We sell home appliances online under our own brand and want a robot vacuum mop cleaner for homes with hard floors and a few low rugs.
Parcel damage and robots sent back because hair has jammed them cost us most, so please read the list with that in mind.

1. We plan for 300,000 a year, at a factory cost of 75 US dollars or less.
2. It sweeps, vacuums and mops in one pass, and reaches the dust at the foot of a wall.
3. It passes under furniture with 90 mm clear and between chair legs 400 mm apart. Dry, it weighs no more than 3.5 kg.
4. It drives at 0.25 m/s or more and crosses door sills 15 mm high. It stops at stairs, and when it touches furniture.
5. It carries 0.3 kg of water and at least 0.4 litre of dirt, and works for an hour on one charge and one fill.
6. A parked robot mustn't let water run out, nor may one without its mop.
7. Suction is at least 700 Pa with the inlet closed and clean filters.
8. It charges on the dock that we already stock. The dock's two sprung contacts stand 71 mm apart between centres, touch the underside near the nose about 8 mm above the floor, and give 17 V at up to 1.2 A. An infrared beacon guides the robot in. The robot is to be rated 12 V, 30 W.
9. The owner clears hair and changes every wearing part, the battery too, without tools, so that we can post a spare and not take the robot back.
10. Robots, spares and returns travel as ordinary parcels, by air too, with no lithium paperwork. A packed robot survives a drop of 800 mm.
11. It meets IEC 60335-2-2 for household vacuum cleaners; children and pets will be near it.

# The design

**What the home asks of it**

Full of water, the robot may weigh 3.1 + 0.3 = 3.4 kg, or 33 N. If a rug drags at a fifth of that, the wheels must push with 6.7 N. A 15 mm sill must meet a sloping underside and not a vertical bumper. An hour at 30 W needs 30 Wh. Hair will reach every turning part near the floor, so the parts that catch most of it must come out by hand.

**Where the weight and the water go**

The mop must follow the suction, so the tank is at the rear. Its water lies about 109 mm behind the wheel axle and would tip the robot onto the cloth: 0.3 × 109 = 33 kg mm. The battery therefore goes ahead of the axle, where it gives 0.465 × 85 = 40 kg mm. The caster stands 113 mm ahead of the axle, and the bin fills the middle.

| Choice | Taken | Alternative | Why it loses |
|---|---|---|---|
| Finding the way | wheel encoders, infrared pairs, bumper | laser turret | the body is 78 high; a turret of about 20 makes 98, over the 90 limit, and costs more |
| Battery | ten NiMH cells | lithium | lighter, but brings the paperwork that the parcels must avoid |
| Wheels | swinging gearboxes | fixed axles | on a 15 mm sill a fixed wheel hangs in the air |
| Water | pump and self-closing valve | wick under the tank | a wick keeps feeding the cloth when parked |
| Bin | lifts out under a lid | rear drawer | the tank needs the rear |
| Wheel, brush and roller motors | brushed, moulded gears | brushless | the cost aim; only the fan, at 15,000 rpm, earns a brushless motor |

The cells stand upright, from 12 to 63 mm above the floor. The main board lies over them at 65.5, and the top is at 78.

**Wheels that drop but don't lift the robot**

Each gearbox swings on a 4 mm pin and lets its 64 mm tyre drop 25 mm. The spring is stretched 30 mm at 0.25 N/mm, on top of 1.2 N of initial tension, and pulls with 8.7 N. With a 43 mm lever against 46 mm, that is 8 N at the tyre. I estimate at least 10 N of weight on each wheel, so both arms rest on their stops and the roller keeps its height. On a rug the drive force, 24 mm below the pivot, pushes each wheel down with another 3.4 × 24 / 46 = 1.8 N and uses up nearly all of that margin, so the wheel loads must be weighed before the spring is settled. At full drop the spring gives only about 2.5 N at the tyre, so a hanging wheel grips poorly.

The inner axle bush sits in a tube inside the wheel, 2 mm from the tyre's middle plane. The outer one is 23 mm from the inner.

**Turning hair and dust**

| Drive | Reduction and speed | Torque | Motor |
|---|---|---|---|
| Wheel | (46/12)³ = 56; 85 rpm, 0.28 m/s | needs 0.11 N m on a rug; rated 0.15 | 5 W |
| Side brush | 44; 150 rpm | 0.03 N m, 0.5 W | 1.5 W |
| Roller | 2.17 × 2.67; 1,200 rpm | 0.04 N m, 5 W | 8 W |
| Fan | direct; 15,000 rpm | 0.007 N m, 11 W | 15 W |

The brush, roller and fan torques are estimates to be tested. A jammed wheel is limited to 0.5 N m, which puts 0.5 / 0.0161 = 31 N on the last gear's teeth. With a form factor of 0.3, that is 31 / (4 × 0.7 × 0.3) = 37 MPa, under the yield of acetal (about 65) and of moist PA6 (about 45); repeated jams are to be tested.

The roller's motor stands 26 mm from the shaft of the step gear. A bridge gear of 34 teeth spans the gap, because a belt would wear and the owner would need a screwdriver to change it.

The side brushes sweep 347 mm, wider than the 333 mm body, and so reach the wall. Two bristle rows and two rubber blades on the roller form a V. The bristles press 0.9 mm into the floor. A rubber lip behind them ends 0.2 mm above it.

The impeller is 56 mm across, with a tip speed of 44 m/s. Air density times speed squared is 2.3 kPa, so 700 Pa asks for 30% of it. A 40 mm impeller at the same 15,000 rpm would need 59%.

**Keeping the water in**

A spigot opens the tank's valve only when the tank is home. In a parked robot the valve therefore stands open, and only the stopped pump is in the water's way, which isn't enough without a sprung check valve. The pump feeds a cross pipe with four outlets, the outer pair 1.6 mm and the inner pair 1.2, since the water must travel farther to the outer ones. A Hall switch stops the pump when the mop plate is off.

**Stairs, furniture and fingers**

Three infrared sensors look down. The nose one sees an edge 32 mm before the trailing caster roller gets there, which leaves 0.11 s at full speed. The bumper moves 3 mm and turns one or both of two sprung levers, whose flags break light beams. Bars with gaps under 6 mm guard the fan's eye, and the robot doesn't run without its bin.

**What 300,000 a year makes of the pieces**

Steel moulds pay at this volume, so almost every shape is moulded, with draft, even walls and as few slides as it allows.

| Pieces | Material | Process and what it asks |
|---|---|---|
| Chassis, shells, bumper, wheel gear cases, tank | ABS | moulded; wells open along the draw, tank welded from two halves |
| Bin, roller frame, sensor windows | PC | moulded; clear, or tough enough for latches |
| Fan housing, cover, impeller | PC-ABS | moulded, then welded |
| Gears | acetal and PA6 | moulded; thin webs |
| Roller and brush gear cases, roller gear cover, levers | acetal | moulded |
| Pins, wheel axles | cold-heading steel | headed; knurled where pressed into plastic |
| Tyres, roller blades | natural rubber | pressed and cured |
| Scraper lip | EPDM | extruded, cut to length |
| Charging pads | brass, nickel-plated | stamped; tabs folded over the floor |
| Seals, baffles, filter foam | foam | die-cut; flat shapes |
| Springs | stainless steel | coiled |

**Bought parts, leads and hoses**

We buy the motors, pump, valve, battery pack, bearings, bushes, filters, bristles, switches and screws. Leads plug in along the main board's edges, and the battery's from below. The wheel leads hang in a loop for the drop, and the bumper's lead has slack. Silicone hoses of 2.5 × 4 mm push onto barbs.

**Building it and opening it again**

Wheels, brush drives, roller and fan are built as modules. The chassis takes the pads, sensors, caster and water parts first, then the modules, main board and bumper. Six screws from below close the top shell. Battery, cover and roller frame follow, then brushes, bin and tank.

The owner squeezes two latches to free the roller frame. The roller then tilts out, and the battery cover slides back 2.2 mm and drops off. Side brushes pull off and the caster roller snaps out.

**Check against the brief**

| Need | Verdict |
|---|---|
| 1. Volume, cost | processes suit 300,000; not costed, which must be done before release. Brushed motors, moulded gears and no turret serve the aim |
| 2. One pass, wall foot | met by layout: 347 mm sweep over a 333 mm body; pick-up to be tested |
| 3. 90 high, 400 wide, 3.5 kg | met: 78 mm, 347 mm with brushes, 3.1 kg |
| 4. Speed | met at 12 V: 0.28 m/s; missed at the pack's 9.5 V cut-off: 0.28 × 9.5 / 12 = 0.22, so the reduction must shrink |
| 4. 15 mm sill | the bumper clears it at 19.3 mm and the sensors at 18.5; the caster roller, 20 mm across, can't roll up it, so the nose must slide up its 40° slope. That takes 15 N (10 N on the nose, friction 0.3), and 20 N on the tyres grips with about 12: a flatter slope or a larger roller must be worked out, and tested |
| 4. Stairs, furniture | to be tested |
| 5. Water, dirt | met: 8,000 × 32 + 6,400 × 10 mm³ = 0.32 litre of water, and about 0.45 litre beside the filters |
| 5. One hour | charge not shown: 36 Wh / 30 W = 72 min with a new pack, but motors and pump are rated 2 × 5 + 2 × 1.5 + 8 + 15 + 1.2 = 37 W, or 58 min; the draw must be measured, and the fan slowed if it is too high; the fill lasts if the pump is held to 5 ml/min, to be tested |
| 6. No water when parked or without mop | the switch stops the pump without the mop; with the tank in, the stopped pump must hold back about 40 mm of water, but its valves open that way: the pressure hose needs a check valve sprung for more, to be tested |
| 7. 700 Pa | to be tested |
| 8. Dock and rating | met: pads at 71 mm centres, 8.2 mm above the floor; 12 V; the 30 W hangs on the measured draw; homing on the beacon is to be tested |
| 9. No tools | missed for the tyres and for hair round the wheel axles, which need a screwdriver; met for brushes, roller, filters, cloth, caster roller and battery |
| 10. Parcels | met for paperwork: no lithium; the packing isn't in the model yet, and has to be designed before the drop is tested |
| 11. IEC 60335-2-2 | to be tested |

Some weak spots stay open. The cloth can't lift, so the owner takes the mop off before the robot cleans rugs; we have yet to ask you whether that will do, or the plate must lift. The roller doesn't float, so it seals less well on uneven floors. Its gears may be louder than a belt. The lip's 0.2 mm gap leaves little for tolerance, so its chain of sizes must be worked out. The NiMH pack is heavy for its 36 Wh.

The model that follows still has the pressed-on wheels, so your customers can't fit a posted tyre by hand. Before release, the wheels must come off by hand, with at least 0.4 litre left in the bin. To clear its axle, a wheel must slide 17 mm inward, and it has 3.5 mm: the room for this, and a catch that a hand can free, have to be worked out.

design.py (build123d, millimetres) builds the pieces and their assembly, and ends with product, the parts list, where each made piece names the folder of its shop programs. Its other words: bodies: what moves as one, the first standing still; joins: how the copies of a body hold; joints: a tree, each at 0 in the pose drawn; stops: copies that meet at the end of a range; couples: gears, screws, belts and cables; followers: pushed along until they touch; rolls: how it runs on the floor; springs: their two ends; cables: drawn only; order: each copy with the way it comes from, and how far; show: about six seconds of the product at work; along: threaded on before the wire is fixed; yearly: how many are made in a year; spec: the ratings, loads, sizes and flows of such a product; drives: what moves each axis; tools: tool points with their payload. Part 1 of 4:

FILE: design.py
"""Robot vacuum cleaner with a pumped mop, standing on its wheels. The nose points to -y; +x is the robot's left."""
from functools import cache
from math import acos, atan2, cos, degrees, dist, pi, radians, sin, sqrt, tan
from typing import NamedTuple

from build123d import *


def polar(r, angle, centre=(0, 0)):
    return centre[0] + r * cos(radians(angle)), centre[1] + r * sin(radians(angle))


def on_rim(r, angle):
    """A place at radius r, so many degrees from the nose toward +x."""
    return polar(r, angle - 90)


def both(*places):
    """Each place on the left, then each on the right."""
    return [(side * x, *rest) for side in SIDES for x, *rest in places]


class Snap(NamedTuple):
    """A snap arm: the height that it catches at, its sizes, and the slope of the barb's back (at 90 a pull doesn't free it)."""
    catch: float
    width: float
    thick: float
    barb: float
    slope: float

    def back(self, x):
        """The height of the barb's back, x out from the arm."""
        return self.catch + 0.1 + (x - HOOK_PLAY) / tan(radians(self.slope))

    @property
    def crest(self):
        return self.back(self.barb) + 0.2


SIDES = (1, -1)  # left, right
ADD, CUT, KEEP = Mode.ADD, Mode.SUBTRACT, Mode.INTERSECT

# Mouldings and their screws
DRAFT, AMPLE = 0.6, 1.3  # on deep walls, and on shallow ones
WALL, MEDIUM, THIN = 3, 2.5, 2
BOSS, PILOT, CLEAR = 6, 2, 3  # for thread-forming screws of 2.6
SMALL_BOSS, SMALL_PILOT, SMALL_CLEAR = 4.8, 1.7, 2.5  # for thread-forming screws of 2.2
PIN, PIN_SEAT, PIN_RUN = 2, 1.97, 2.12  # steel pins, their seats and their running holes
HOOK_PLAY = 0.3
BOARD_T = 1.6

# Body
HEIGHT, FLOOR, RIM, SHOULDER = 78, 9.5, 19, 62
INNER = FLOOR + WALL
FLAT_R, SLOPE_R, LIP_R, RING_R = 134.5, 146, 151, 160.1
SHELL_R, TOP_R, SKIRT = 162.8, 135, 72
FLANK_END = ((152, -1), (170, 10))  # bevel at the front end of each flank
WELL_D = 6.6
WELLS, WELL_SEAT = both((67, -113.5), (149, 15), (117, 86)), 52  # the last pair lies under the mop
GRILLE_Z, GRILLE_PITCH, GRILLE_SLOT, GRILLE_SLOTS, GRILLE_Y, GRILLE_END = 28, 5, 2.4, 5, 17, 135
LID_X, LID_R, LID_CORNER, LID_T, LID_OPEN = 98, 133, 30, MEDIUM, 98
LID_HINGE, KNUCKLE_R, KNUCKLE_X = (-75.5, 75.5), 2.5, 87
LID_TAIL, TAIL_R, LID_STOP = 10, 1.2, 8.7  # a tail on each knuckle stops the open lid under the deck, so far behind the hinge
DECK = HEIGHT - LID_T - 0.1
SCOOP_R, SCOOP_Z = LID_R - 2, DECK - 5  # the tank latch dips under the edge of the lid, where a finger lifts it
BUTTON, BUTTON_D, BUTTON_STROKE, BUTTON_FLANGE = (-59, -99), 18, 0.3, HEIGHT - WALL - 0.5
MAGNET, MAGNET_D, MAGNET_T = (0, 118), 8, 1  # holds the lid shut

# Bumper
BUMPER_R, BUMPER_FOOT, BUMPER_END, BUMPER_TRAVEL = 165.3, 21.5, -4.6, 3  # its strip passes over a step of 18
BUMPER_EDGE, BUMPER_LIP = TOP_R + 0.6 + BUMPER_TRAVEL, 62
BUFFER_R, BUFFER_Z = 166.5, (24, 32)
STRIP_R, STRIP_T, STRIP_PAD, NOSE_RIM = (149, 164), 2.2, BUMPER_FOOT + 1.5, BUMPER_FOOT + 0.5
COMB_ANGLE, COMB_PITCH, COMB_NOTCHES = 7.2, 1.2, 4
STRIP_SCREWS = both(*[on_rim(158, angle) for angle in (12, 35, 56, 82)])
WINDOW_Z, WINDOW_ANGLE, WINDOW_T = (40, 58), 52, 1.4
GUIDES, GUIDE_Z = both((50.5, -117)), 67
SLEEVE_D, SLEEVE_H, SLEEVE_FLANGE, ARM_T = 5.5, 4.3, 1.2, 4
LEVER_AT, LEVER_Z, LEVER_NOSE, LEVER_FLAG, FLAG_REACH = (30, -139), 33, 3, 36, 7.5  # the flag breaks the beam after 1.5 degrees
LEVER_TIP = on_rim(BUMPER_R - WALL - LEVER_NOSE - 0.2, 23)
LEVER_SPRING = (53, -139.7, -127.7)  # x, from y, to y
BUMP_SWITCH, BUMP_FORK = (LEVER_AT[0] + LEVER_FLAG, -123), 5  # its screw, and half the width of its fork
SENSOR_R, SENSOR_ANGLE, SENSOR_Z = (143, 154.5), 37, 44
SENSOR_SCREWS = both(on_rim(148.5, 8), on_rim(148.5, 33))
SENSOR_PAIRS, BAFFLE_R = (-27, -19.5, 0, 19.5, 27), 146

# Underside
COVER_X, COVER_Y, COVER_R = 64, (-115, -70), 10
COVER_SLIDE, LUG_T, LUG_Z = 2.2, 2.5, INNER + THIN + 0.1  # the roller frame bolts the cover; with it out, the cover slides back off its lugs
COVER_LUGS = both((36, COVER_Y[0], 12, LUG_T), (61.1, -84.7, 5, 4))  # x, front y, width and length of the stem
CELL_D, PACK_H, BAY_ROOF = 18, 51, 63.3  # ten cells of 18 x 50
CELL_ROW, CELL_NEST, PACK_SOCKET = -82, 33, (17.3, -94.2)  # the socket hangs from the main board into the bay
PADS, PAD_W, PAD_Y, PAD_T, PLINTH = both((35.5, -123)), 17, (-8.5, 5), 0.5, 8.7
PAD_TAB, PAD_FOLD, PAD_BEND = 4, 4, 0.5
PAD_LEG = PAD_W / 2 + 0.2 + PAD_BEND  # inner face of a tab
PAD_TIP = INNER + PAD_FOLD + 0.15  # of a tab before it is folded
BLADE_W, BLADE_Y, BLADE_TOP = 2.8, PAD_Y[0] - 0.2 - PAD_BEND, 23  # a 2.8 x 0.5 tab to DIN 46244 for the lead
TERMINAL_Z, TERMINAL_L = BLADE_TOP - 6.3, 12.5
CLIFFS = [(141.7, 0, 0), (144, 64, 180), (144, -64, 0)]  # radius, angle from the nose, turn of the ear
CLIFF_L, CLIFF_W, CLIFF_Z, CLIFF_EAR = 28, 6.6, (18.5, 27.5), 18.5
CASTER, CASTER_WELL, CASTER_ROOF, CASTER_TOP = (0, -117), 19.5, 33, 43
CASTER_R, CASTER_TRAIL, CASTER_ROLL_R, CASTER_ROLL_W, STEM_D = 18.3, 7, 10, 21, 4
CHEEK_R, CHEEK_Z, FINGER_GAP, FINGER_ROOT, AXLE_BARB = 17.3, (7, 13), (12.9, 14.2), 19, 0.8  # the axle snaps in from below, and comes out with the roller for cleaning

# Gears: module, teeth of the pinion, teeth of the wheel
FINE, COARSE, PINION, WHEEL_TEETH = 0.5, 0.7, 12, 46
BRUSH_TEETH, ROLLER_TEETH, SHIFT, BACKLASH = 36, 32, 0.3, 0.1
FACE, PINION_FACE = 2.8, 3.6
STAGE = FINE * (PINION + WHEEL_TEETH) / 2
MOTOR_D, MOTOR_L, MOTOR_BOSS, MOTOR_HOLES, FACE_DEPTH = 24.4, 30.8, 6.2, 17, 4  # 370 can, M3 face holes
FLAT_MOTOR_D, FLAT_MOTOR_L = 32, 19.5  # 500 can

# Wheel module: u runs rearward from the axle, v upward, w outward from the gear case's inner face
AXLE, TYRE_R, TYRE_W, TYRE_T, TREADS, TREAD_BLOCK = (-4, 32), 32, 17, 2.9, 28, 4.2
CASE_X, TYRE_AT = 123.5, -10
TYRE_STRETCH, TYRE_BEAD, HOOD_R, HOOD_T = 0.5, 0.6, TYRE_R + 2.5, 2.4
WHEEL_OPENING = [(101.5, -40, 2), (139.8, -40, 2), (139.8, -17), (143.9, -8), (143.9, 2), (139.8, 30), (123.8, 30), (123.8, 39, 2), (101.5, 39, 2)]
PIVOT, DROP, PIVOT_D = (-46, -8), 31, 4
TRAIN_ANGLE = 153
SECOND_AT = polar(COARSE * (PINION + WHEEL_TEETH) / 2, TRAIN_ANGLE)
FIRST_AT = polar(STAGE, TRAIN_ANGLE, SECOND_AT)
WHEEL_MOTOR = polar(STAGE, 180, FIRST_AT)
CASE_T, CASE_SEAM, CASE_W, CASE_BOSS = 1.8, 10.3, 15, 18
FIRST_W, SECOND_W, THIRD_W, THIRD_FACE = 2.2, 5.5, 8.8, 4
CASE_SCREWS = [(-33.8, -1.6), (-55.6, WHEEL_MOTOR[1]), (20.3, 0)]
AXLE_D, AXLE_END, AXLE_W, BUSH_D, BUSH_L = 4.95, 4.4, (-18.3, -10, 16.2), 8, 3.5
CARRIER_W, CARRIER_FEET, FOOT_Z = -24.5, [(95, -66), (95, -12.7), (112, 45)], 20
HORN, ANCHOR, SPRING_W, SPRING_POST = (WHEEL_MOTOR[0], 35), (24, 35), 5, 4
REST, REST_R, FIN_T = (22, 24.5), 3, 4  # the finger that carries the robot's weight, and the fin that ends the drop
SWITCH_T, SWITCH_HOLES, SWITCH_REACH, SWITCH_PUSH = 5.8, 6.5, 6.3, 1.3  # subminiature microswitch, its lever and how far the hanging arm pushes it

# Side brushes: u runs from the brush's axis toward the gears
BRUSH, BRUSH_R, BRUSH_TURN = (99, -96), 74.5, {1: 64.5, -1: -11}
DOME_R, DOME_Z, DOME_CREST, STAR_R, STAR_Z = 29, 8.4, 7, 12, 3.2  # the dome is dished round the brush, whose hub bears on it
BRUSH_CASE_Z, BRUSH_LID_Z, BRUSH_OUT_Z = 25, 36.7, 26.9
BRUSH_STAGE = FINE * (PINION + BRUSH_TEETH) / 2
BRUSH_SPREAD = degrees(acos(BRUSH_STAGE / 2 / STAGE)) / 2
BRUSH_FIRST, BRUSH_SECOND = polar(STAGE, BRUSH_SPREAD), polar(BRUSH_STAGE, -BRUSH_SPREAD)
BRUSH_EARS, BRUSH_EAR_T = [(14, 25), (14, -25), (30, 0)], 1.5
BRUSH_SHAFT, BRUSH_SQUARE, BRUSH_SLEEVE = 6, 4.2, 9
BRUSH_CLICK, BRUSH_NECK = STAR_Z + 4.1, STAR_Z + 11.1
THRUST_POST, BRUSH_FLOAT = polar(6.8, BRUSH_SPREAD + 180), 0.2  # a post of the lid holds the output gear down while a brush is clicked on

# Roller: u runs rearward from its axis, v upward, w outward from the gear case's inner face
ROLLER, ROLLER_R, BLADE_R, CORE_R, RAIL_R = (-44.5, 19), 19.9, 19, 7.3, 10  # the floor bends the bristles by 0.9, and the blades graze it
CORE_HALF, ROW_HALF, ROW_SWAY, TWIST, TUFT_PITCH, CHANNEL_W = 72.5, 70, 4.4, 31, 5, 5.6
CAP_R, CAP_T, CORE_BORE, CORE_FLATS, PEG, PEG_L = 10.5, 2, 10, 8.4, 4.2, 5
TUNNEL_R, TUNNEL_X, TUNNEL_FOOT = 21, (-80, 75.5), 11.5
DRIVE_X, DRIVE_RIM, POD_W, POD_R = 77.5, 8, 16.5, 10.3
IDLER_ANGLE = 35
IDLER, ROLLER_MOTOR = polar(FINE * (PINION + ROLLER_TEETH) / 2, IDLER_ANGLE), (20.5, 29.3)
STEP_TEETH, BRIDGE_TEETH, BRIDGE_W = 26, 34, 2.4  # the bridge gear carries the drive from the motor's pinion to the step gear
BRIDGE = polar(FINE * (PINION + BRIDGE_TEETH) / 2, 230, ROLLER_MOTOR)  # 0.24 nearer to the step gear than their pitch circles ask, as both are shifted in
DRIVE_BEARING, COVER_BEARING, BEARING_W, BEARING_BOSS = (6, 10, 3), (4, 7, 2.5), (-1, 12.6), 12.4  # MR106 and MR74: bore, outside, width
DRIVE_SCREWS, DRIVE_EARS = [(0, 16.5), (25, 12.5), (25, 38.3)], [(-7, 26.5), (27, 0)]
TUNNEL_EARS, TUNNEL_EAR_Z, TUNNEL_SPLIT = both((61, -74.5), (39, -15)), 22, 23
HOLDER = 11
FRAME_X, FRAME_Y, FRAME_Z, MOUTH_X, MOUTH_Y = 82, (-69.6, -10), 5.5, 71, (-64, -22)
FRAME_HOOKS, FRAME_SNAP = both((73, FRAME_Y[0], -90)), Snap(22, 9, 1.3, 1.1, 45)  # they let go as the rear edge swings down
CLIPS, CLIP_W, CLIP_T, CLIP_GAP, CLIP_TAB = both((62, FRAME_Y[1])), 14, 1.8, 2.8, 7  # the two latches, squeezed toward the frame
CLIP_CATCH, CLIP_TOP, CLIP_BARB, CLIP_POCKET = 16.5, 32, 1.1, 16

# Air way
PORT_X, PORT_H, SEAL_RIM, SEAL_T = 29, 14, 5, 4  # the bin squeezes each seal by a third
INLET_Z, OUTLET_Z, DUCT_MOUTH, FAN_MOUTH = 38, 59, -7.4, 63.1
BIN_X, BIN_Y, BIN_Z, BIN_T = 91.5, (-5, 60.5), (18.5, 69), 2.4
BIN_WELL_X, BIN_WELL_Y, BIN_WELL_TOP = 92.4, (-6.4, 61.9), 72
BIN_KEY, FLAP_T, GASKET_T = 14, 0.5, 3  # its large front corners let the bin in one way only
BIN_SENSOR, MOP_SENSOR, SENSOR_EAR, SENSOR_EAR_Z = (-62, 54), (-30, 45), 7.2, (14.6, 16.1)  # Hall switches in the bin well, under and over a magnet each
BIN_LEDGE_Z, BIN_RECESS, BIN_HOOK_X, HANDLE_AT, HANDLE_X, HANDLE_W = 58, 87.8, 89.3, (28, 73.1), 81, 10
BIN_SNAP = Snap(-BIN_LEDGE_Z, 10, 1.3, 1, 90)  # hangs from the lid, and is lifted off with a fingernail
FILTER_X, FILTER_Y, FILTER_STACK, FILTER_SQUEEZE = 35, 55.9, (8, 3, 1), 1
FAN, IMPELLER_R, EYE_R, BLADES, FAN_MOTOR_D, FAN_MOTOR_L = (0, 103), 28, 13, 9, 36, 13.5
FAN_Z, FAN_LID_Z, IMPELLER_Z, BLADE_H = 34, 50, 38.8, 7
VOLUTE, VOLUTE_R, FAN_EARS, FAN_EAR_Z = (-2.5, -2.5), 33, [*both((44, 5)), (-39, -27)], 40
GUARD_BAR, GUARD_PITCH = 1.4, 6.5

# Water way and mop
TANK_X, TANK_Y, TANK_Z, TANK_SEAM, TANK_TOP, TRAY_X = 105.7, 64.8, 8, 21, 56, 100.3
TANK_RIM, TANK_CORNER = 59.5, 3
ROOM_X, ROOM_Y, ROOM_Z = 106.5, 63.9, 57
FAN_BAY_X, FAN_BAY_Y, FAN_BAY_R, FAN_BAY_Z = 52, 142.4, 30, 16
LATCH_X, LATCH_FOOT, LATCH_HINGE, LATCH_SWING, LATCH_CATCH = 27, 47, (153.5, 63), 5, 128.3
LATCH_SPRING = (147.2, 70)  # y, z of its upper seat
PLUG, PLUG_D, VENT, VALVE = (-78, 92), 12, (80, 80), (70, 14.8)
PLUG_TAB, PLUG_TETHER, PEG_D = 17, 20, 2.4
PUMP, PUMP_Z, PUMP_EARS, PUMP_PORTS = (131, 55), 21.8, 13.5, 2.75
SPIGOT_D, SPIGOT_BORE, BARB_D, BARB_BORE, ELBOW_EAR = 3.5, 1.6, 3.35, 1.3, (-0.2, 1.3)
ELBOW = (VALVE[0], PUMP[1] + PUMP_PORTS, VALVE[1])
ELBOW_SCREW = (ELBOW[0] - 6.5, ELBOW[1])
VALVE_SEAT, HOSE_D, HOSE_BORE, HOSE_BEND = 6.06, 4, 2.5, 14
PIPE_Y, PIPE_TOP, NOZZLE, OUTLETS = 12, 16.5, 3.6, [(*at, d) for x, d in ((9, 1.2), (60, 1.6)) for at in both((x, 12))]
CLOTH_R, CLOTH_X, CLOTH_STEP, TONGUE_X, TONGUE_Y = 164, 144, 40, 98, -3
CLOTH_T, BINDING, TAPE_T = 3.4, 4.5, 0.4  # the cloth as it lies pressed on the floor, 4 thick when free
MOP_Z, MOP_SNAP = CLOTH_T, Snap(13, 8, 1, 0.75, 45)
MOP_HOOKS = [(x, y, 0 if x > 0 else 180) for x, y in both((38, 78), (24, 120))]
PATCHES = [*both((34, 12, 90), (80, 22, 0), (116, 70, 0), (62, 124, 0)), (0, 147, 90)]  # x, y, turn
PATCH_W, PATCH_L, PATCH_T = 14, 30, 2.4  # hooks and loops together

# Main board
BOARD_X, BOARD_Y, BOARD_Z = 66, (-108, -26), 65.5
BOARD_SCREWS = both((12, -103.5), (52, ROLLER[0]))
POWER_SWITCH, POWER_STROKE, RESET, BUZZER = (34, -58), 3, (16, -58), (0, -36)
TACT_H, RESET_H, TACT_BASE = 5, 7, 3.4
SOCKETS = {  # x, y and outward way of each socket on the board's edge
    **{f"{hand} {name}": (side * BOARD_X, y, 90 - 90 * side) for side, hand in zip(SIDES, ("left", "right")) for name, y in (("wheel", -39), ("brush", -54.5), ("cliff", -64.6))},
    "dock": (36, BOARD_Y[0], -90), "left bump": (22, BOARD_Y[0], -90), "nose cliff": (0, BOARD_Y[0], -90),
    "right bump": (-22, BOARD_Y[0], -90), "bumper": (-36, BOARD_Y[0], -90), "roller": (16, BOARD_Y[1], 90), "pump": (36, BOARD_Y[1], 90), "fan": (-38, BOARD_Y[1], 90),
    "bin": (-26, BOARD_Y[1], 90), "mop": (-16, BOARD_Y[1], 90)}
CLIFF_SOCKET, SENSOR_SOCKET = 10.5, -13.5


# Outlines


def outline(*corners):
    """A polygon; a third number rounds that corner."""
    points = [corner[:2] for corner in corners]
    if sum(a[0] * b[1] - a[1] * b[0] for a, b in zip(points, points[1:] + points[:1])) < 0:
        points.reverse()
    with BuildSketch() as plan:
        Polygon(*points, align=None)
        for x, y, *radius in corners:
            if radius and radius[0]:
                fillet(plan.vertices().sort_by_distance((x, y))[0], radius[0])
    return plan.sketch


def rect(x0, x1, y0, y1, r=0):
    return outline((x0, y0, r), (x1, y0, r), (x1, y1, r), (x0, y1, r))


def disc(at, r):
    with BuildSketch() as plan, Locations(at[:2]):
        Circle(r)
    return plan.sketch


def hull(*rounds):
    """The outline round circles (x, y, radius), given counter-clockwise."""
    pairs = list(zip(rounds, rounds[1:] + rounds[:1]))
    ways = [degrees(atan2(b[1] - a[1], b[0] - a[0]) - acos((a[2] - b[2]) / dist(a[:2], b[:2]))) for a, b in pairs]
    with BuildSketch() as plan:
        with BuildLine():
            for (a, b), way, onward in zip(pairs, ways, ways[1:] + ways[:1]):
                Line(polar(a[2], way, a), polar(b[2], way, b))
                CenterArc(b[:2], b[2], way, (onward - way) % 360)
        make_face()
    return plan.sketch


def band(r0, r1, a0, a1):
    """A piece of a ring between two angles from the nose."""
    with BuildSketch() as plan:
        with BuildLine():
            CenterArc((0, 0), r1, a0 - 90, a1 - a0)
            Line(on_rim(r1, a1), on_rim(r0, a1))
            CenterArc((0, 0), r0, a1 - 90, a0 - a1)
            Line(on_rim(r0, a0), on_rim(r1, a0))
        make_face()
    return plan.sketch


def handed(plan, side):
    return plan if side > 0 else Sketch([face.mirror(Plane.YZ) for face in plan.faces()])


def paired(plan):
    """A plan on the left and its mirror image on the right."""
    return [handed(plan, side) for side in SIDES]


def spot(x, y, turn=0):
    return Pos(x, y) * Rot(0, 0, turn)


@cache
def teeth(module, count):
    """An involute spur gear of 20 degrees with a tooth on +x; pinions are shifted out, wheels in."""
    shift = SHIFT if count == PINION else -SHIFT
    pitch = module * count / 2
    base, root, tip = pitch * cos(radians(20)), pitch + module * (shift - 1.25), pitch + module * (shift + 0.9)
    thick = module * (pi / 2 + 2 * shift * tan(radians(20))) - BACKLASH / 2

    def half(r):
        roll = acos(min(base / r, 1))
        return degrees(thick / 2 / pitch + tan(radians(20)) - radians(20) - tan(roll) + roll)

    radii, step = (root, (max(root, base) + tip) / 2, tip), 360 / count
    with BuildLine() as tooth:
        for way in SIDES:
            ThreePointArc(*[polar(r, way * half(r)) for r in radii])
        Line(polar(tip, -half(tip)), polar(tip, half(tip)))
        Line(polar(root, half(root)), polar(root, step - half(root)))
    return Face(Wire([Rot(0, 0, k * step) * edge for k in range(count) for edge in tooth.edges()]))


def meshed(phase, count, way, other):
    """The turn at which a gear of `other` teeth, lying toward `way`, meshes with one of `count` teeth at `phase`."""
    return way + 180 - 180 / other + (way - phase) * count / other


def bearing(a, b):
    return degrees(atan2(b[1] - a[1], b[0] - a[0]))


# Features: each works on the piece that is being built


def drawn(plans, z0, z1, draft=DRAFT, on=Plane.XY):
    """Plans extruded from z0, where they have their size, to z1, narrowing by the draft."""
    faces = [face for plan in (plans if isinstance(plans, list) else [plans]) for face in plan.faces()]
    faces = [on.offset(z0).location * (face if face.normal_at().Z * (z1 - z0) > 0 else -face) for face in faces]
    return [extrude(face, abs(z1 - z0), taper=draft, mode=Mode.PRIVATE) for face in faces]


def prism(plans, z0, z1, mode=ADD, draft=DRAFT, on=Plane.XY):
    return add(drawn(plans, z0, z1, draft, on), mode=mode)


def slab(plans, z0, z1, mode=ADD, on=Plane.XY):
    """Plans extruded without draft."""
    return prism(plans, z0, z1, mode, 0, on)


def posts(places, d, z0, z1, mode=ADD, draft=DRAFT, on=Plane.XY):
    """Round posts or holes of diameter d at z0, narrowing toward z1."""
    high, way = abs(z1 - z0), on.z_dir * (1 if z1 > z0 else -1)
    feet = [Plane(on.from_local_coords((x, y, z0)), z_dir=way) for x, y, *_ in places]
    tip = d / 2 - high * tan(radians(draft))
    return add([Solid.make_cone(d / 2, tip, high, foot) if draft else Solid.make_cylinder(d / 2, high, foot) for foot in feet], mode=mode)


def rounds(places, d, z0, z1, mode=ADD, on=Plane.XY):
    return posts(places, d, z0, z1, mode, 0, on)


def holes(places, d, z0, z1, on=Plane.XY):
    return rounds(places, d, z0, z1, CUT, on)


def seats(places, d, mouth, floor, lead=0.3):
    """Holes with a lead-in chamfer at the mouth."""
    way, r = (1 if floor > mouth else -1), d / 2
    turned([(0, mouth), (r + lead, mouth), (r, mouth + way * lead), (r, floor), (0, floor)], places, CUT)


def bosses(places, z0, z1, depth=9, d=BOSS, pilot=PILOT, draft=DRAFT):
    """Screw bosses from z0, d across at their free end z1, where the screw goes in."""
    posts(places, d + 2 * abs(z1 - z0) * tan(radians(draft)), z0, z1, draft=draft)
    way, grip = (1 if z1 > z0 else -1), min(depth, 9)
    seats(places, pilot, z1, z1 - way * grip)
    if depth > grip:
        posts(places, pilot, z1 - way * grip, z1 - way * depth, CUT)


def turned(profile, places=((0, 0),), mode=ADD):
    """A profile (radius, z) revolved about upright axes."""
    solid = revolve(Plane.XZ * outline(*profile), Axis.Z, mode=Mode.PRIVATE)
    return add([Pos(x, y) * solid for x, y, *_ in places], mode=mode)


def swept(profile, a0, a1, mode=ADD):
    """A profile (radius, z) revolved round the body between two angles from the nose."""
    return revolve(Rot(0, 0, a0 - 90) * (Plane.XZ * outline(*profile)), Axis.Z, a1 - a0, mode=mode)


@cache
def snap_hook(snap, z0):
    """A snap arm behind x = 0 with its barb toward +x."""
    tip = snap.crest + 0.2 + 1.35 * (snap.barb + 0.15)
    front, back = ((z - z0) * tan(radians(DRAFT)) for z in (snap.catch, tip))
    side = outline((-snap.thick, z0), (0, z0), (front, snap.back(front)), (snap.barb, snap.crest - 0.2), (snap.barb, snap.crest + 0.2), (-0.15, tip), (back - snap.thick, tip))
    with BuildPart() as hook:
        prism(rect(-snap.thick - 1, snap.barb + 1, -snap.width / 2, snap.width / 2), z0, tip + 1)
        slab(side, -snap.width, snap.width, KEEP, Plane.XZ)
    return hook.part


def hooks(places, snap, z0):
    add([spot(*place) * snap_hook(snap, z0) for place in places])


def catches(places, snap, z0):
    """The low walls that the barbs of snap arms pass and catch on."""
    prism([spot(*place) * rect(HOOK_PLAY - 0.1, HOOK_PLAY + THIN, -snap.width / 2 - 1, snap.width / 2 + 1) for place in places], z0, snap.catch)


def hook_slots(places, snap, z0, z1):
    slab([spot(*place) * rect(-snap.thick - 1, HOOK_PLAY - 0.05, -snap.width / 2 - 0.3, snap.width / 2 + 0.3) for place in places], z0, z1, CUT)


def barb_windows(places, snap):
    """The openings under barbs, through which the tool forms them."""
    return [spot(*place) * rect(0.02, snap.barb + 0.9, -snap.width / 2 - 0.2, snap.width / 2 + 0.2) for place in places]


def motor_screws(at, angle):
    return [polar(MOTOR_HOLES / 2, angle + turn, at) for turn in (0, 180)]


def motor_seat(at, angle, z0, z1):
    holes([at], MOTOR_BOSS + 0.1, z0, z1)
    holes(motor_screws(at, angle), 3.2, z0, z1)


O = [(0, 0)]


# Body


def cover_plan(grow=0):
    x, (front, rear) = COVER_X + grow, COVER_Y
    with BuildSketch() as plan:
        add(outline((-x, rear + grow), (-x, front - grow, COVER_R + grow), (x, front - grow, COVER_R + grow), (x, rear + grow)) - disc(CASTER, CASTER_WELL + 2 - grow))
        fillet(plan.vertices().sort_by_distance(CASTER)[:2], 3 + grow)
    return plan.sketch


def lug_slots():
    """In the ledges round the battery, for the lugs of its cover."""
    plans = [spot(x, y) * rect(-w / 2 - 0.4, w / 2 + 0.4, -0.2, stem + COVER_SLIDE + (2 if y == COVER_Y[0] else 0.4)) for x, y, w, stem in COVER_LUGS]
    return drawn(plans, FLOOR + 1, LUG_Z + LUG_T + 0.3)


def well_plan(grow=0, rear=BIN_WELL_Y[1]):
    x, front, key, r = BIN_WELL_X + grow, BIN_WELL_Y[0] - 0.8 * grow, BIN_KEY + 0.5 + grow, 3 + 0.4 * grow
    return outline((-x, front, key), (x, front, key), (x, rear, r), (-x, rear, r))


def strip_room(grow=0):
    """What the bumper's strip covers as it is pushed home, or swung inward by a hit on its side."""
    nose, flank = 39 + grow / 4, CLIFFS[1][1]
    deeper = [band(SLOPE_R - 0.4 - grow, RING_R, *span) for span in ((-90, -flank), (-nose, nose), (flank, 90))]
    return rect(-170, 170, -170, grow - 3) - (disc((0, BUMPER_TRAVEL), STRIP_R[0] - 0.3 - grow) - deeper)


def clip_room():
    """For each latch of the roller frame, a window in the bin well's wall and a pocket for the finger."""
    half, edge = CLIP_W / 2 + 0.7, CLIP_GAP + CLIP_T + 0.3
    return [*drawn([spot(*at) * rect(-half, half, -1, edge) for at in CLIPS], FLOOR - 1, CLIP_TOP + 1.5),
            *drawn([spot(*at) * rect(-half, half, 0, CLIP_POCKET) for at in CLIPS], FLOOR - 1, CLIP_CATCH - THIN)]


def bay_plan(grow=0):
    half = [(55.2 + grow, -71.8 + 0.75 * grow, 9.5 + grow), (55.2 + grow, -87.5 + 0.4 * grow), (61.2 + grow, -93 + 0.4 * grow, 3 + grow), (61.2 + grow, -109.2 - grow, 9.5 + grow)]
    return outline(*half, *[(-x, *rest) for x, *rest in half[::-1]]) - disc(CASTER, CASTER_WELL + 2.6 - grow)


def fan_bay_plan(grow=0, front=63):
    x, rear, r = FAN_BAY_X + grow, FAN_BAY_Y + grow, FAN_BAY_R + grow
    return outline((-x, front), (x, front), (x, rear, r), (-x, rear, r))


def pad_plan(grow=0):
    x, (front, rear) = PAD_W / 2 + grow, PAD_Y
    return outline((-x, rear + 0.6 * grow, 1), (-x, front - 0.8 * grow, 5 + grow), (x, front - 0.8 * grow, 5 + grow), (x, rear + 0.6 * grow, 1))


def brush_spot(side):
    return spot(side * BRUSH[0], BRUSH[1], 90 + 90 * side)


def placed(location, places):
    return [tuple((location * Pos(x, y)).position)[:2] for x, y, *_ in places]


CLIFF_SPOTS = [spot(*on_rim(r, angle), angle + turn) for r, angle, turn in CLIFFS]
CLIFF_SCREWS = [placed(place, [(CLIFF_EAR, 0)])[0] for place in CLIFF_SPOTS]
BRUSH_SCREWS = [at for side in SIDES for at in placed(brush_spot(side), BRUSH_EARS)]
FAN_SCREWS = placed(spot(*FAN), FAN_EARS)
PUMP_SCREWS = [(PUMP[0], PUMP[1] + way * PUMP_EARS) for way in SIDES]
HALL_SCREWS = [(x + SENSOR_EAR, y) for x, y in (BIN_SENSOR, MOP_SENSOR)]
BLADES_AT = [(x, y + BLADE_Y - PAD_T / 2) for x, y in PADS]
LEDGE = (TRAY_X + 0.7, ROOM_X + 0.5, 68, 92)


def brush_dome(inset):
    """The swelling over a side brush, or with an inset the hollow in it."""
    z, crest, r, top = DOME_Z + inset, DOME_CREST + inset, DOME_R - inset, NOSE_RIM + WALL
    with BuildPart() as dome:
        turned([(0, z), (STAR_R + 1, z), (DOME_R - 8, crest, 12), (r - 1, crest + 0.3, 2.5 - inset / 2), (r, crest + 2.7), (r + 0.2, top), (0, top)], both(BRUSH))
        turned([(0, 0), (SLOPE_R - 8.6 - inset, 0), (SLOPE_R + 1.5 - inset, top), (0, top)], mode=KEEP)
        turned([(0, z), (STAR_R - inset, z), (STAR_R + 0.7 - inset, top), (0, top)], both(BRUSH))
        if not inset:
            turned([(0, 0), (170, 0), (170, RIM + 1), (SLOPE_R - 0.4, RIM + 1), (FLAT_R - 0.4, FLOOR + 1), (0, FLOOR + 1)], mode=KEEP)
    return dome.part


def cliff_walls(grow=0):
    x, y = CLIFF_L / 2 + THIN + grow, CLIFF_W / 2 + 1.7 + grow
    return [place * rect(-x, x, -y, y, 4) for place in CLIFF_SPOTS]


def dome_hollow():
    """Leaves a foot under the bosses and walls that stand at its edge."""
    with BuildPart() as hollow:
        add(brush_dome(WALL))
        prism(cliff_walls(0.1) + [disc(at, BOSS / 2 + 0.4) for at in BRUSH_SCREWS], FLOOR - 1, NOSE_RIM + WALL + 1, CUT)
    return hollow.part


def underside():
    """The space under the floor, less the plinths of the charging pads."""
    with BuildPart() as space:
        turned([(0, 0), (170, 0), (170, RIM), (SLOPE_R, RIM), (FLAT_R, FLOOR), (0, FLOOR)])
        prism([spot(*at) * pad_plan(2.9) for at in PADS], RIM, PLINTH, CUT)
    return space.part


def tank_housing():
    with BuildPart() as housing:
        prism(rect(-ROOM_X - WALL, ROOM_X + WALL, ROOM_Y - 2.9, 170), FLOOR - 0.5, ROOM_Z + WALL)
        posts(O, 2 * RING_R - 0.6, FLOOR - 1, SHOULDER, KEEP)
    return housing.part


def chassis_openings():
    """The wheels' openings, the cliff sensors' channels and the opening for the battery's socket."""
    channel = rect(-CLIFF_L / 2 - 0.3, CLIFF_L / 2 + 0.3, -CLIFF_W / 2 - 0.3, CLIFF_W / 2 + 0.3, 3.2)
    return [*drawn(paired(outline(*WHEEL_OPENING)), SHOULDER + 1, FLOOR - 1), *drawn([place * channel for place in CLIFF_SPOTS], CASTER_ROOF + WALL + 1, FLOOR - 1),
            *drawn(spot(*PACK_SOCKET) * rect(-7, 7, -3.2, 3.2), BAY_ROOF + 3, BAY_ROOF - 0.3)]


def tank_room(grow=0):
    return drawn(rect(-ROOM_X - grow, ROOM_X + grow, ROOM_Y - grow, 200), 5, ROOM_Z + grow)


def ledge_windows():
    """Through which the tool forms the tops of the tank's ledges."""
    return drawn(paired(rect(LEDGE[0] - 1, ROOM_X + 0.6, LEDGE[2] - 1, LEDGE[3] + 1)), SHOULDER, RIM - 0.1)


def blade_slots():
    return drawn([spot(*at) * rect(-BLADE_W / 2 - 0.4, BLADE_W / 2 + 0.4, -PAD_T / 2 - 0.2, PAD_T / 2 + 0.55) for at in BLADES_AT], PLINTH - 1, TERMINAL_Z)


def make_chassis():
    with BuildPart() as chassis:
        # Floor, slope and rim, which is raised over the bumper's strip and has a low wall behind the bumper
        turned([(0, FLOOR - 1), (RING_R, FLOOR - 1), (RING_R, RIM + MEDIUM), (SLOPE_R - 1.6, RIM + MEDIUM), (FLAT_R - 0.9, INNER), (0, INNER)])
        prism(strip_room(MEDIUM) & disc((0, 0), LIP_R + 1), RIM - 1, NOSE_RIM + MEDIUM)
        prism([band(SLOPE_R - 0.4 - WALL, SLOPE_R - 1, *span) for span in ((80, 88), (-88, -80))], RIM - 1, NOSE_RIM + MEDIUM)  # joins it to the walls round the wheels
        (x0, y0), (x1, y1) = FLANK_END
        slab(outline((-x1, y1 + 2.8), (4 - x0, y0 + 0.3), (x0 - 4, y0 + 0.3), (x1, y1 + 2.8), (x1, -170), (-x1, -170)) - disc((0, 0), LIP_R), 0, 30, CUT)
        prism([band(LIP_R - 2.7, LIP_R - 0.1, *span) for span in ((-32, -7.5), (7.5, 32))], RIM + 1, LEVER_Z - 3)
        prism([band(RING_R - 2.7, RING_R - 0.2, *span) for span in ((99, 137), (-137, -99))], RIM + 1, GRILLE_Z - 1.5)
        prism([plan for y, x in ((35, 154.5), (76, 139), (97, 125)) for plan in paired(rect(ROOM_X + (1.5 if y > ROOM_Y else 19), x, y - 1, y + 1))], FLOOR + 1, GRILLE_Z - 2)
        # Battery bay and caster well
        slab(cover_plan(MEDIUM), FLOOR + 1, INNER + THIN)
        prism(bay_plan(2.4), FLOOR + 1, BAY_ROOF + 1.5)
        posts([CASTER], 2 * (CASTER_WELL + WALL), FLOOR + 1, CASTER_ROOF + WALL)
        posts([CASTER], 9, CASTER_ROOF, CASTER_TOP)
        front_screws = [at for at in BOARD_SCREWS if at[1] < ROLLER[0]]
        prism([spot(*at, bearing(CASTER, at)) * hull((0, 0, 3), (1, 0, 3)) for at in front_screws], CASTER_ROOF + 1, BOARD_Z)
        seats(front_screws, PILOT, BOARD_Z, BOARD_Z - 9)
        rounds(both((55, -99)), 4, BAY_ROOF + 1, BOARD_Z)  # under the board at the button
        # Bin well and tank housing
        prism(well_plan(MEDIUM, ROOM_Y - 0.1), FLOOR + 1, BIN_WELL_TOP)
        add(tank_housing())
        prism(well_plan(), BIN_WELL_TOP, INNER, CUT)
        prism([spot(*at) * rect(-CLIP_W / 2 - 2.7, CLIP_W / 2 + 2.7, 3, CLIP_POCKET + THIN) for at in CLIPS], INNER - 1, CLIP_CATCH)
        prism(paired(rect(77, 79, -3, 36)), INNER - 1, BIN_Z[0])
        # Walls round the wheels, channels for the cliff sensors, wells for the shell's screws
        prism(paired(outline((125, 32.3), (141.8, 32.3), (146.2, 2), (146.2, -8.6), (142.1, -17.6), (142.1, -36), (137, -36), (137, 27), (125, 27))), FLOOR + 1, SHOULDER)
        prism(cliff_walls(), FLOOR + 1, CLIFF_Z[1] - 1.5)
        posts(WELLS, WELL_D + 2 * THIN, FLOOR + 1, WELL_SEAT + THIN)
        prism(paired(rect(142.5, WELLS[1][0], WELLS[1][1] - 5, WELLS[1][1] + 5)), FLOOR + 1, WELL_SEAT + THIN)
        # Bosses for the modules
        bosses(CLIFF_SCREWS, FLOOR + 1, CLIFF_Z[1] - 1.5, 5.5, SMALL_BOSS + 0.6, SMALL_PILOT)
        bosses(both(*CARRIER_FEET), FLOOR + 1, FOOT_Z, 8)
        bosses(BRUSH_SCREWS, FLOOR + 1, BRUSH_LID_Z - BRUSH_EAR_T)
        bosses(PUMP_SCREWS, FLOOR + 1, PUMP_Z + 6, 7)
        bosses(GUIDES, FLOOR + 1, GUIDE_Z - 0.1, 14, BOSS - 0.7)
        prism([rect(x - 1.7, x + 1.7, y + 1.5, y + 10) for x, y in GUIDES], FLOOR + 1, BAY_ROOF + 1.2)  # lead a knock into the battery bay
        prism([rect(x + way * 1.2, x + way * 5.5, y - 1.3, y + 1.3) for x, y in GUIDES for way in SIDES], FLOOR + 1, GUIDE_Z - 0.1)
        bosses(both(LEVER_AT), FLOOR + 1, LEVER_Z - ARM_T / 2 - 0.1, 9, BOSS + 1)
        bosses(both(BUMP_SWITCH), FLOOR + 1, LEVER_Z - 3, 8, SMALL_BOSS + 0.6, SMALL_PILOT)
        x, y = BUMP_SWITCH
        cheeks = [rect(x + way * (BUMP_FORK - 0.05), x + way * (BUMP_FORK + 3.8), y - 7, y - 5) for way in SIDES]
        prism([plan for cheek in cheeks for plan in paired(cheek)], FLOOR + 1, LEVER_Z)  # keep each bump switch from turning on its screw
        x, _, y = LEVER_SPRING
        prism(paired(outline((x - 5.3, y - 6), (x - 3.5, y - 6), (x - 3.5, y - 0.25), (x + 3.5, y - 0.25), (x + 3.5, y - 6), (x + 5.3, y - 6), (x + 5.3, y + 2.5), (x - 5.3, y + 2.5))),
              FLOOR + 1, LEVER_Z + 4)  # seats of the bumper springs
        prism(paired(rect(x - 3.7, x + 3.7, y - 3, y)), FLOOR + 1, LEVER_Z - 3.2)
        # The underside, with the brush domes and the plinths of the charging pads
        add(underside(), mode=CUT)
        add(brush_dome(0))
        add(dome_hollow(), mode=CUT)
        posts(both(BRUSH), BRUSH_SLEEVE + 4.6, DOME_Z + 1, BRUSH_NECK + 5)
        posts(both(BRUSH), BRUSH_SLEEVE + 0.6, BRUSH_NECK + 5, DOME_Z - 1, CUT)
        prism(strip_room() + rect(-12, 12, -160, -CLIFFS[0][0]) - cliff_walls(0.05)[1:] - [disc(at, STAR_R + 0.6) for at in both(BRUSH)], RIM - 3, NOSE_RIM, CUT)
        comb = [side * (COMB_ANGLE + k * COMB_PITCH) for side in SIDES for k in range(COMB_NOTCHES)]
        slab([spot(*on_rim(LIP_R, angle), angle) * rect(-0.8, 0.8, -1, 4.5) for angle in comb] + [rect(-2, 2, -LIP_R - 1, 4 - LIP_R)], NOSE_RIM - 1, NOSE_RIM + 0.8, CUT)
        add(blade_slots(), mode=CUT)
        slab([spot(*at, turn) * rect(PAD_LEG - 0.55, PAD_LEG + PAD_T + 0.3, -PAD_TAB / 2 - 0.3, PAD_TAB / 2 + 0.3) for at in PADS for turn in (0, 180)], 8, 14, CUT)
        # Openings from below
        slab(cover_plan(0.15) + rect(-COVER_X - 0.15, COVER_X + 0.15, COVER_Y[1], COVER_Y[1] + COVER_SLIDE), FLOOR - 1, FLOOR + MEDIUM, CUT)
        add(lug_slots(), mode=CUT)
        prism(bay_plan(), FLOOR + 1, BAY_ROOF, CUT)
        posts([CASTER], 2 * CASTER_WELL, FLOOR - 1, CASTER_ROOF, CUT)
        rounds([CASTER], 9, CASTER_ROOF - 0.8, CASTER_ROOF + 1)
        seats([CASTER], STEM_D + 0.15, CASTER_TOP, CASTER_ROOF - 2)
        add(chassis_openings(), mode=CUT)
        x, y, _ = WHEEL_OPENING[1]
        for side in SIDES:  # the raised rim is bevelled where the gear cover swings past it
            slab(outline((y + 1.5, NOSE_RIM - 1.5), (y + 1.5, NOSE_RIM + 3.5), (y - 3.5, NOSE_RIM + 3.5)), side * (x - 7), side * (x - 0.8), CUT, Plane.YZ)
        prism(rect(-FRAME_X - HOOK_PLAY, FRAME_X + HOOK_PLAY, FRAME_Y[0] - HOOK_PLAY, FRAME_Y[1] + HOOK_PLAY, 4.3), INNER + THIN + 0.1, FLOOR - 1, CUT)
        rounds([ROLLER], 2 * POD_R + 1.2, DRIVE_X, DRIVE_X + POD_W + 0.4, CUT, Plane.YZ)
        slab(rect(-48, 48, -20.5, FRAME_Y[1] + 1), TUNNEL_FOOT + 0.5, INNER + THIN)
        catches(FRAME_HOOKS, FRAME_SNAP, INNER - 0.5)
        add(clip_room(), mode=CUT)
        bosses(TUNNEL_EARS, INNER + 1, TUNNEL_EAR_Z, 7)
        holes(OUTLETS, NOZZLE + 0.15, FLOOR - 1, INNER + 1)
        # Room for the tank, with the ledges that it slides on
        add(tank_room(), mode=CUT)
        slab(paired(rect(*LEDGE)), RIM - MEDIUM - 0.1, RIM - 0.1)
        add(ledge_windows(), mode=CUT)
        prism(rect(-LATCH_X - 1.5, LATCH_X + 1.5, FAN_BAY_Y + 0.6, 170), SHOULDER, ROOM_Z - 0.1, CUT)
        prism(fan_bay_plan(), ROOM_Z + 1, FAN_BAY_Z)
        prism(fan_bay_plan(-MEDIUM, ROOM_Y), ROOM_Z + WALL + 0.5, FAN_BAY_Z + MEDIUM, CUT)
        bosses(FAN_SCREWS, FAN_BAY_Z + 1, FAN_EAR_Z - THIN, 12)
        posts(WELLS, WELL_D, FLOOR - 1, WELL_SEAT, CUT)
        holes(WELLS, CLEAR, WELL_SEAT, WELL_SEAT + THIN)
        # Notches for the suction duct, the fan's inlet, the hoses and the Hall switches' leads; the seats of these and of the water elbow
        half = PORT_X + SEAL_RIM + 1.2
        for y, z in ((BIN_WELL_Y[0], INLET_Z), (BIN_WELL_Y[1], OUTLET_Z)):
            prism(rect(-half, half, y - 3.5, y + 3.5), BIN_WELL_TOP + 1, z - PORT_H / 2 - SEAL_RIM - 1, CUT)
        prism(paired(rect(BIN_WELL_X - 4, BIN_WELL_X + 4, PUMP[1] - 6.5, PUMP[1] + 5.8)), BIN_WELL_TOP + 1, INNER, CUT)
        bosses(HALL_SCREWS, INNER - 0.5, SENSOR_EAR_Z[0], 6, SMALL_BOSS + 0.6, SMALL_PILOT)
        holes([VALVE], SPIGOT_D + 0.1, -ROOM_Y - 2, -BIN_WELL_Y[1] + 2, Plane.XZ)
        bosses([ELBOW_SCREW], INNER - 0.5, ELBOW[2] + ELBOW_EAR[0], 6, SMALL_BOSS + 0.6, SMALL_PILOT)
    return chassis.part


def crown(r, inset=0):
    """The shoulder of the body, from the flank of radius r over to the top ring."""
    return [(r - inset, SHOULDER - 0.3 * inset), (r - 5.4 - 0.8 * inset, 71 - 0.7 * inset, 15 - inset), (r - 14.4 - 0.3 * inset, 75 - inset)]


def shell_plan(inset=0):
    (x0, y0), (x1, y1) = FLANK_END
    half = [(x0 - 0.3 * inset, y0 + inset), (x1, y1 + 1.2 * inset), (x1, 170)]
    return outline(*half, *[(-x, y) for x, y in half[::-1]]) + disc((0, 0), TOP_R + 0.8 - inset)


def shell_room(wall=1):
    """The inside of the top shell; a wall under 1 reaches into its skin."""
    with BuildPart() as room:
        turned([(0, RIM - 1), (SHELL_R - 2.4 * wall, RIM - 1), *crown(SHELL_R - 0.45, 2.4 * wall), (TOP_R - 2, HEIGHT - 0.7 - (WALL - 0.7) * wall), (0, HEIGHT - 0.7 - (WALL - 0.7) * wall)])
        prism(shell_plan(THIN * wall), RIM - 1, HEIGHT, KEEP)
    return room.part


def shell_openings():
    """Behind the bumper, and for the tank."""
    lean = ROOM_X - (TANK_RIM - RIM + 2) * tan(radians(DRAFT))
    tank = outline((-ROOM_X, RIM - 2), (ROOM_X, RIM - 2), (lean, TANK_RIM, TANK_CORNER), (-lean, TANK_RIM, TANK_CORNER))
    return drawn(rect(-FLANK_END[0][0], FLANK_END[0][0], -170, 4), RIM - 2, SKIRT) + drawn(tank, -100, -200, 0, Plane.XZ)


def latch_notch():
    return drawn(rect(-LATCH_X - 0.5, LATCH_X + 0.5, 100, 200) - disc((0, 0), SCOOP_R), HEIGHT + 1, TANK_RIM - 1)


def lid_plan(grow=0):
    with BuildSketch() as plan:
        add(rect(-LID_X - grow, LID_X + grow, LID_HINGE[0] - KNUCKLE_R - grow, 170) & disc((0, 0), LID_R + grow))
        fillet([v for v in plan.vertices() if v.Y > 0], LID_CORNER + grow)
    return plan.sketch


def tail_slots():
    """Through the trough of the hinge and its front wall, for the lid's tails."""
    (y, z), x0, x1 = LID_HINGE, KNUCKLE_X - 0.5, LID_X + 0.35
    return [*drawn(paired(rect(x0, x1, y - 3.3, y + LID_STOP + 0.03)), DECK + 0.1, z - 5), *drawn(paired(rect(x0, x1, y - 7, y)), z - 5, HEIGHT - WALL)]


def grille():
    """The exhaust slots of both flanks."""
    with BuildPart() as slots:
        for k in range(GRILLE_SLOTS):
            z, h = GRILLE_Z + k * GRILLE_PITCH, GRILLE_SLOT / 2
            for span in ((92, GRILLE_END), (-GRILLE_END, -92)):
                swept([(SHELL_R - 3.3, z - h + 0.1), (SHELL_R + 1, z - h - 0.1), (SHELL_R + 1, z + h + 0.1), (SHELL_R - 3.3, z + h - 0.1)], *span)
        slab(rect(-170, 170, 0, GRILLE_Y), RIM, SHOULDER, CUT)
    return slots.part


def shell_bosses():
    with BuildPart() as part:
        bosses(WELLS, HEIGHT - 2, WELL_SEAT + THIN, 15)
        add(shell_room(0.5), mode=KEEP)
    return part.part


def make_top_shell():
    y, z = LID_HINGE
    with BuildPart() as shell:
        turned([(0, RIM), (SHELL_R, RIM), *crown(SHELL_R - 0.45), (TOP_R + 1.5, HEIGHT - 0.7), (TOP_R - 0.3, HEIGHT - 0.7), (TOP_R - 0.8, HEIGHT), (0, HEIGHT)])
        prism(shell_plan(), RIM - 1, HEIGHT + 1, KEEP)
        add(shell_room(), mode=CUT)
        add(shell_openings(), mode=CUT)
        add(grille(), mode=CUT)
        # Sunken deck under the lid, with the trough and lugs of its hinge
        slab(lid_plan(1.6), DECK - MEDIUM, HEIGHT - 1)
        prism(rect(-LID_X - THIN, LID_X + THIN, y - 5.3, y + 5.8), HEIGHT - 1, z - 4.6)
        prism(paired(rect(LID_X, LID_X + 12, y - 2.8, y + 2.8)), HEIGHT - 1, z - 3)
        slab(lid_plan(0.4), DECK, HEIGHT + 1, CUT)
        prism(rect(-LID_X - 0.42, LID_X + 0.42, y - KNUCKLE_R - 0.92, y + 4), HEIGHT + 0.1, z - KNUCKLE_R - 0.4, CUT)
        add(tail_slots(), mode=CUT)
        for side in SIDES:
            holes([LID_HINGE], PIN_SEAT, side * LID_X, side * 120, Plane.YZ)
        # Bin opening with a finger notch, openings for the switches and the buzzer, button
        slab(well_plan(0.3) + rect(-20, 20, BIN_WELL_Y[0] - 8, 0, 5), SKIRT, HEIGHT, CUT)
        slab(spot(*POWER_SWITCH) * rect(-8, 8, -4.5, 4.5, 1.5), SKIRT, HEIGHT, CUT)
        holes([RESET], 4.5, SKIRT, HEIGHT)
        holes([BUZZER, *[polar(4.5, 60 * k, BUZZER) for k in range(6)]], 2.5, SKIRT, HEIGHT)
        holes([BUTTON], BUTTON_D + 0.4, SKIRT, HEIGHT + 1)
        holes([MAGNET], MAGNET_D + 0.15, DECK - MAGNET_T - 0.05, DECK)
        # Catch and notch of the tank latch, stiffening ribs, screw bosses
        slab(rect(-11, 11, LATCH_CATCH, SCOOP_R) + band(SCOOP_R - THIN, SCOOP_R + 1, 167, 193), SCOOP_Z + 0.2, DECK - 2)
        add(latch_notch(), mode=CUT)
        slab([*paired(rect(40, 41.8, 68, 122)), *paired(rect(41, 92, 68, 69.8))], DECK - 5.3, DECK - 2)
        add(shell_bosses())
    return shell.part


def lid_tail():
    """A knuckle with its tail, whose back meets the deck's edge when the lid is open."""
    stop = (LID_HINGE[0] + LID_STOP, DECK - MEDIUM)
    way = bearing(LID_HINGE, stop) + degrees(acos(KNUCKLE_R / dist(LID_HINGE, stop)) - acos((KNUCKLE_R - TAIL_R) / LID_TAIL)) - LID_OPEN
    return hull((*LID_HINGE, KNUCKLE_R), (*polar(LID_TAIL, way, LID_HINGE), TAIL_R))

def make_lid():
    y, z = LID_HINGE
    with BuildPart() as lid:
        slab(lid_plan() & rect(-170, 170, y, 170), HEIGHT - LID_T, HEIGHT)
        slab(disc(LID_HINGE, KNUCKLE_R) & rect(y - 5, y + 1, HEIGHT - LID_T, HEIGHT + 1), -KNUCKLE_X, KNUCKLE_X, on=Plane.YZ)
        for side in SIDES:
            slab(lid_tail(), side * KNUCKLE_X, side * LID_X, on=Plane.YZ)
            holes([LID_HINGE], PIN_RUN, side * (KNUCKLE_X + 1.5), side * LID_X, Plane.YZ)
        lean = (z - KNUCKLE_R - 55) * tan(radians(AMPLE))
        slab(paired(outline((KNUCKLE_X - 1, z - KNUCKLE_R), (KNUCKLE_X, z - KNUCKLE_R), (KNUCKLE_X + lean, 55), (KNUCKLE_X - 1, 55)))
             + paired(outline((LID_X + 1, z - KNUCKLE_R), (LID_X, z - KNUCKLE_R), (LID_X - lean, 55), (LID_X + 1, 55))), -y - 15, -y + 15, CUT, Plane.XZ)  # draft on the tails
        slab(band(LID_R - 4, LID_R + 1, 169, 191), HEIGHT - LID_T, HEIGHT - LID_T + 0.8, CUT)  # for the fingertip
        holes([MAGNET], MAGNET_D + 0.15, HEIGHT - LID_T, HEIGHT - LID_T + MAGNET_T + 0.05)
    return lid.part


def make_button():
    r, under, foot = BUTTON_D / 2, BUTTON_FLANGE, BOARD_Z + BOARD_T + TACT_H
    with BuildPart() as button:
        turned([(0, HEIGHT - 0.4), (r - 2, HEIGHT - 0.4), (r - 1.5, HEIGHT), (r - 0.05, HEIGHT, 0.4), (r, under), (r + 1.3, under), (r + 1.3, under - 1.2), (r - 1.5, under - 1.2),
                (r - 1.6, HEIGHT - 2), (2.9, HEIGHT - 2), (2.8, foot - 1.1), (1.74, foot - 1.1), (1.74, foot), (0, foot)])
    return button.part


def cover_lug(wide, stem):
    """A hook whose toe points forward, over a ledge of the chassis."""
    foot, top, tip = FLOOR + THIN, LUG_Z + LUG_T, -COVER_SLIDE
    with BuildPart() as lug:
        prism(rect(-wide / 2, wide / 2, tip - 1, stem), foot, top)
        slab(outline((0, foot), (-0.07, LUG_Z), (tip + 0.6, LUG_Z), (tip, LUG_Z + 0.3), (tip, top), (stem + 1, top), (stem + 1, foot)), -wide, wide, KEEP, Plane.YZ)
    return lug.part


def make_battery_cover():
    with BuildPart() as cover:
        slab(cover_plan(), FLOOR, FLOOR + MEDIUM - 0.05)
        add([Pos(x, y) * cover_lug(wide, stem) for x, y, wide, stem in COVER_LUGS])
    return cover.part


def charging_pad(folded):
    """A contact with a tab at each side, which passes through the floor and is then folded over it, and a blade for its lead."""
    top, r, t = INNER + 0.02, PAD_BEND, PAD_T
    with BuildPart() as pad:
        slab(pad_plan(), PLINTH - t, PLINTH)
        for side in SIDES:
            root, x0, x1, tip = (side * x for x in (PAD_W / 2 - 1, PAD_LEG, PAD_LEG + t, PAD_LEG - PAD_FOLD))
            end = [(x1, top + t, r + t), (tip, top + t), (tip, top), (x0, top, r)] if folded else [(x1, PAD_TIP), (x0, PAD_TIP)]
            slab(outline((root, PLINTH - t), (x1, PLINTH - t, r + t), *end, (x0, PLINTH, r), (root, PLINTH)), -PAD_TAB / 2, PAD_TAB / 2, on=Plane.XZ)
        root, y0, y1 = PAD_Y[0] + 1, BLADE_Y, BLADE_Y - t
        slab(outline((root, PLINTH - t), (y1, PLINTH - t, r + t), (y1, BLADE_TOP), (y0, BLADE_TOP), (y0, PLINTH, r), (root, PLINTH)), -BLADE_W / 2, BLADE_W / 2, on=Plane.YZ)
    return pad.part


def make_charging_pad():
    return charging_pad(True)


def make_cliff_housing():
    (foot, top), x, y = CLIFF_Z, CLIFF_L / 2, CLIFF_W / 2
    with BuildPart() as housing:
        prism(rect(-x, x, -y, y, 3), top, foot)
        slab(rect(-x - 0.2, CLIFF_EAR + 3.3, -y, y, 2), top - 1.5, top)
        prism(rect(1.2 - x, x - 1.2, -y + 1.1, y - 1.1, 1.9), top, foot + 1.2, CUT)
        slab(paired(rect(THIN / 2 + 0.2, 9, -1.7, 1.7)), foot, foot + 0.25, CUT)  # polished panes
        prism(paired(rect(THIN / 2 - 0.1, THIN / 2 + 1.1, 0.7 - y, y - 0.7)), foot + 0.8, foot + 5.5)  # pocket of the baffle
        holes([(CLIFF_EAR, 0)], SMALL_CLEAR, foot, top)
    return housing.part


def make_cliff_baffle():
    """Black foam that the board holds down in its pocket, between the emitter and the receiver, so that only light from the floor crosses over."""
    with BuildPart() as baffle:
        slab(rect(0.4 - CLIFF_W / 2, CLIFF_W / 2 - 0.4, CLIFF_Z[0] + 0.8, CLIFF_Z[1] + 0.4), 0, THIN)
    return baffle.part


def cliff_board_plan():
    return rect(-CLIFF_L / 2, CLIFF_EAR + 3.3, -CLIFF_W / 2, CLIFF_W / 2, 2)


def make_cliff_board():
    with BuildPart() as board:
        slab(cliff_board_plan(), 0, BOARD_T)
        holes([(CLIFF_EAR, 0)], 2.4, 0, BOARD_T)
    return board.part


def main_board_plan():
    front, rear = BOARD_Y
    return outline((-BOARD_X, rear, 2), (-BOARD_X, front, 5), (BOARD_X, front, 5), (BOARD_X, rear, 2))


def make_main_board():
    with BuildPart() as board:
        slab(main_board_plan(), 0, BOARD_T)
        holes(BOARD_SCREWS, CLEAR, 0, BOARD_T)
    return board.part


# Bumper


def bumper_r(z):
    return BUMPER_R - (z - BUMPER_FOOT) * tan(radians(DRAFT))


def window_profile(grow=0, proud=0):
    low, high = WINDOW_Z[0] - grow, WINDOW_Z[1] + grow
    return [(bumper_r(low) - WINDOW_T, low), (bumper_r(low) + proud, low - 0.1), (bumper_r(high) + proud, high + 0.1), (bumper_r(high) - WINDOW_T, high)]


def window_opening():
    with BuildPart() as opening:
        swept(window_profile(0.15, 0.5), -WINDOW_ANGLE - 0.1, WINDOW_ANGLE + 0.1)
        low, high = WINDOW_Z[0] + 3, WINDOW_Z[1] - 3
        swept([(BUMPER_R - 3.9, low + 0.1), (BUMPER_R, low - 0.1), (BUMPER_R, high + 0.1), (BUMPER_R - 3.9, high - 0.1)], 2 - WINDOW_ANGLE, WINDOW_ANGLE - 2)
    return opening.part


def bumper_skin():
    with BuildPart() as skin:
        swept([(0, BUMPER_FOOT), (BUMPER_R - 0.5, BUMPER_FOOT), *crown(bumper_r(SHOULDER), 1), (BUMPER_EDGE, HEIGHT - 1.8), (0, HEIGHT - 1.8)], -90, 90)
    return skin.part


def bumper_columns():
    """Columns under the bumper's roof, for the lower strip and the sensor board."""
    with BuildPart() as columns:
        prism([spot(x, y, bearing((0, 0), (x, y))) * hull((0, 0, 2.8), (5, 0, 2.8)) for x, y in STRIP_SCREWS], SKIRT, STRIP_PAD)
        seats(STRIP_SCREWS, SMALL_PILOT, STRIP_PAD, STRIP_PAD + 6)
        posts(STRIP_SCREWS, SMALL_PILOT, STRIP_PAD + 6, STRIP_PAD + 9, CUT)
        bosses(SENSOR_SCREWS, HEIGHT - 1, SENSOR_Z + BOARD_T, 6, SMALL_BOSS, SMALL_PILOT)
        posts(SENSOR_SCREWS, SMALL_PILOT, SENSOR_Z + BOARD_T + 6, SENSOR_Z + BOARD_T + 14, CUT)
        add(bumper_skin(), mode=KEEP)
    return columns.part


def bumper_ends():
    return drawn(rect(-200, 200, BUMPER_END, 60), HEIGHT, BUMPER_FOOT - 1)
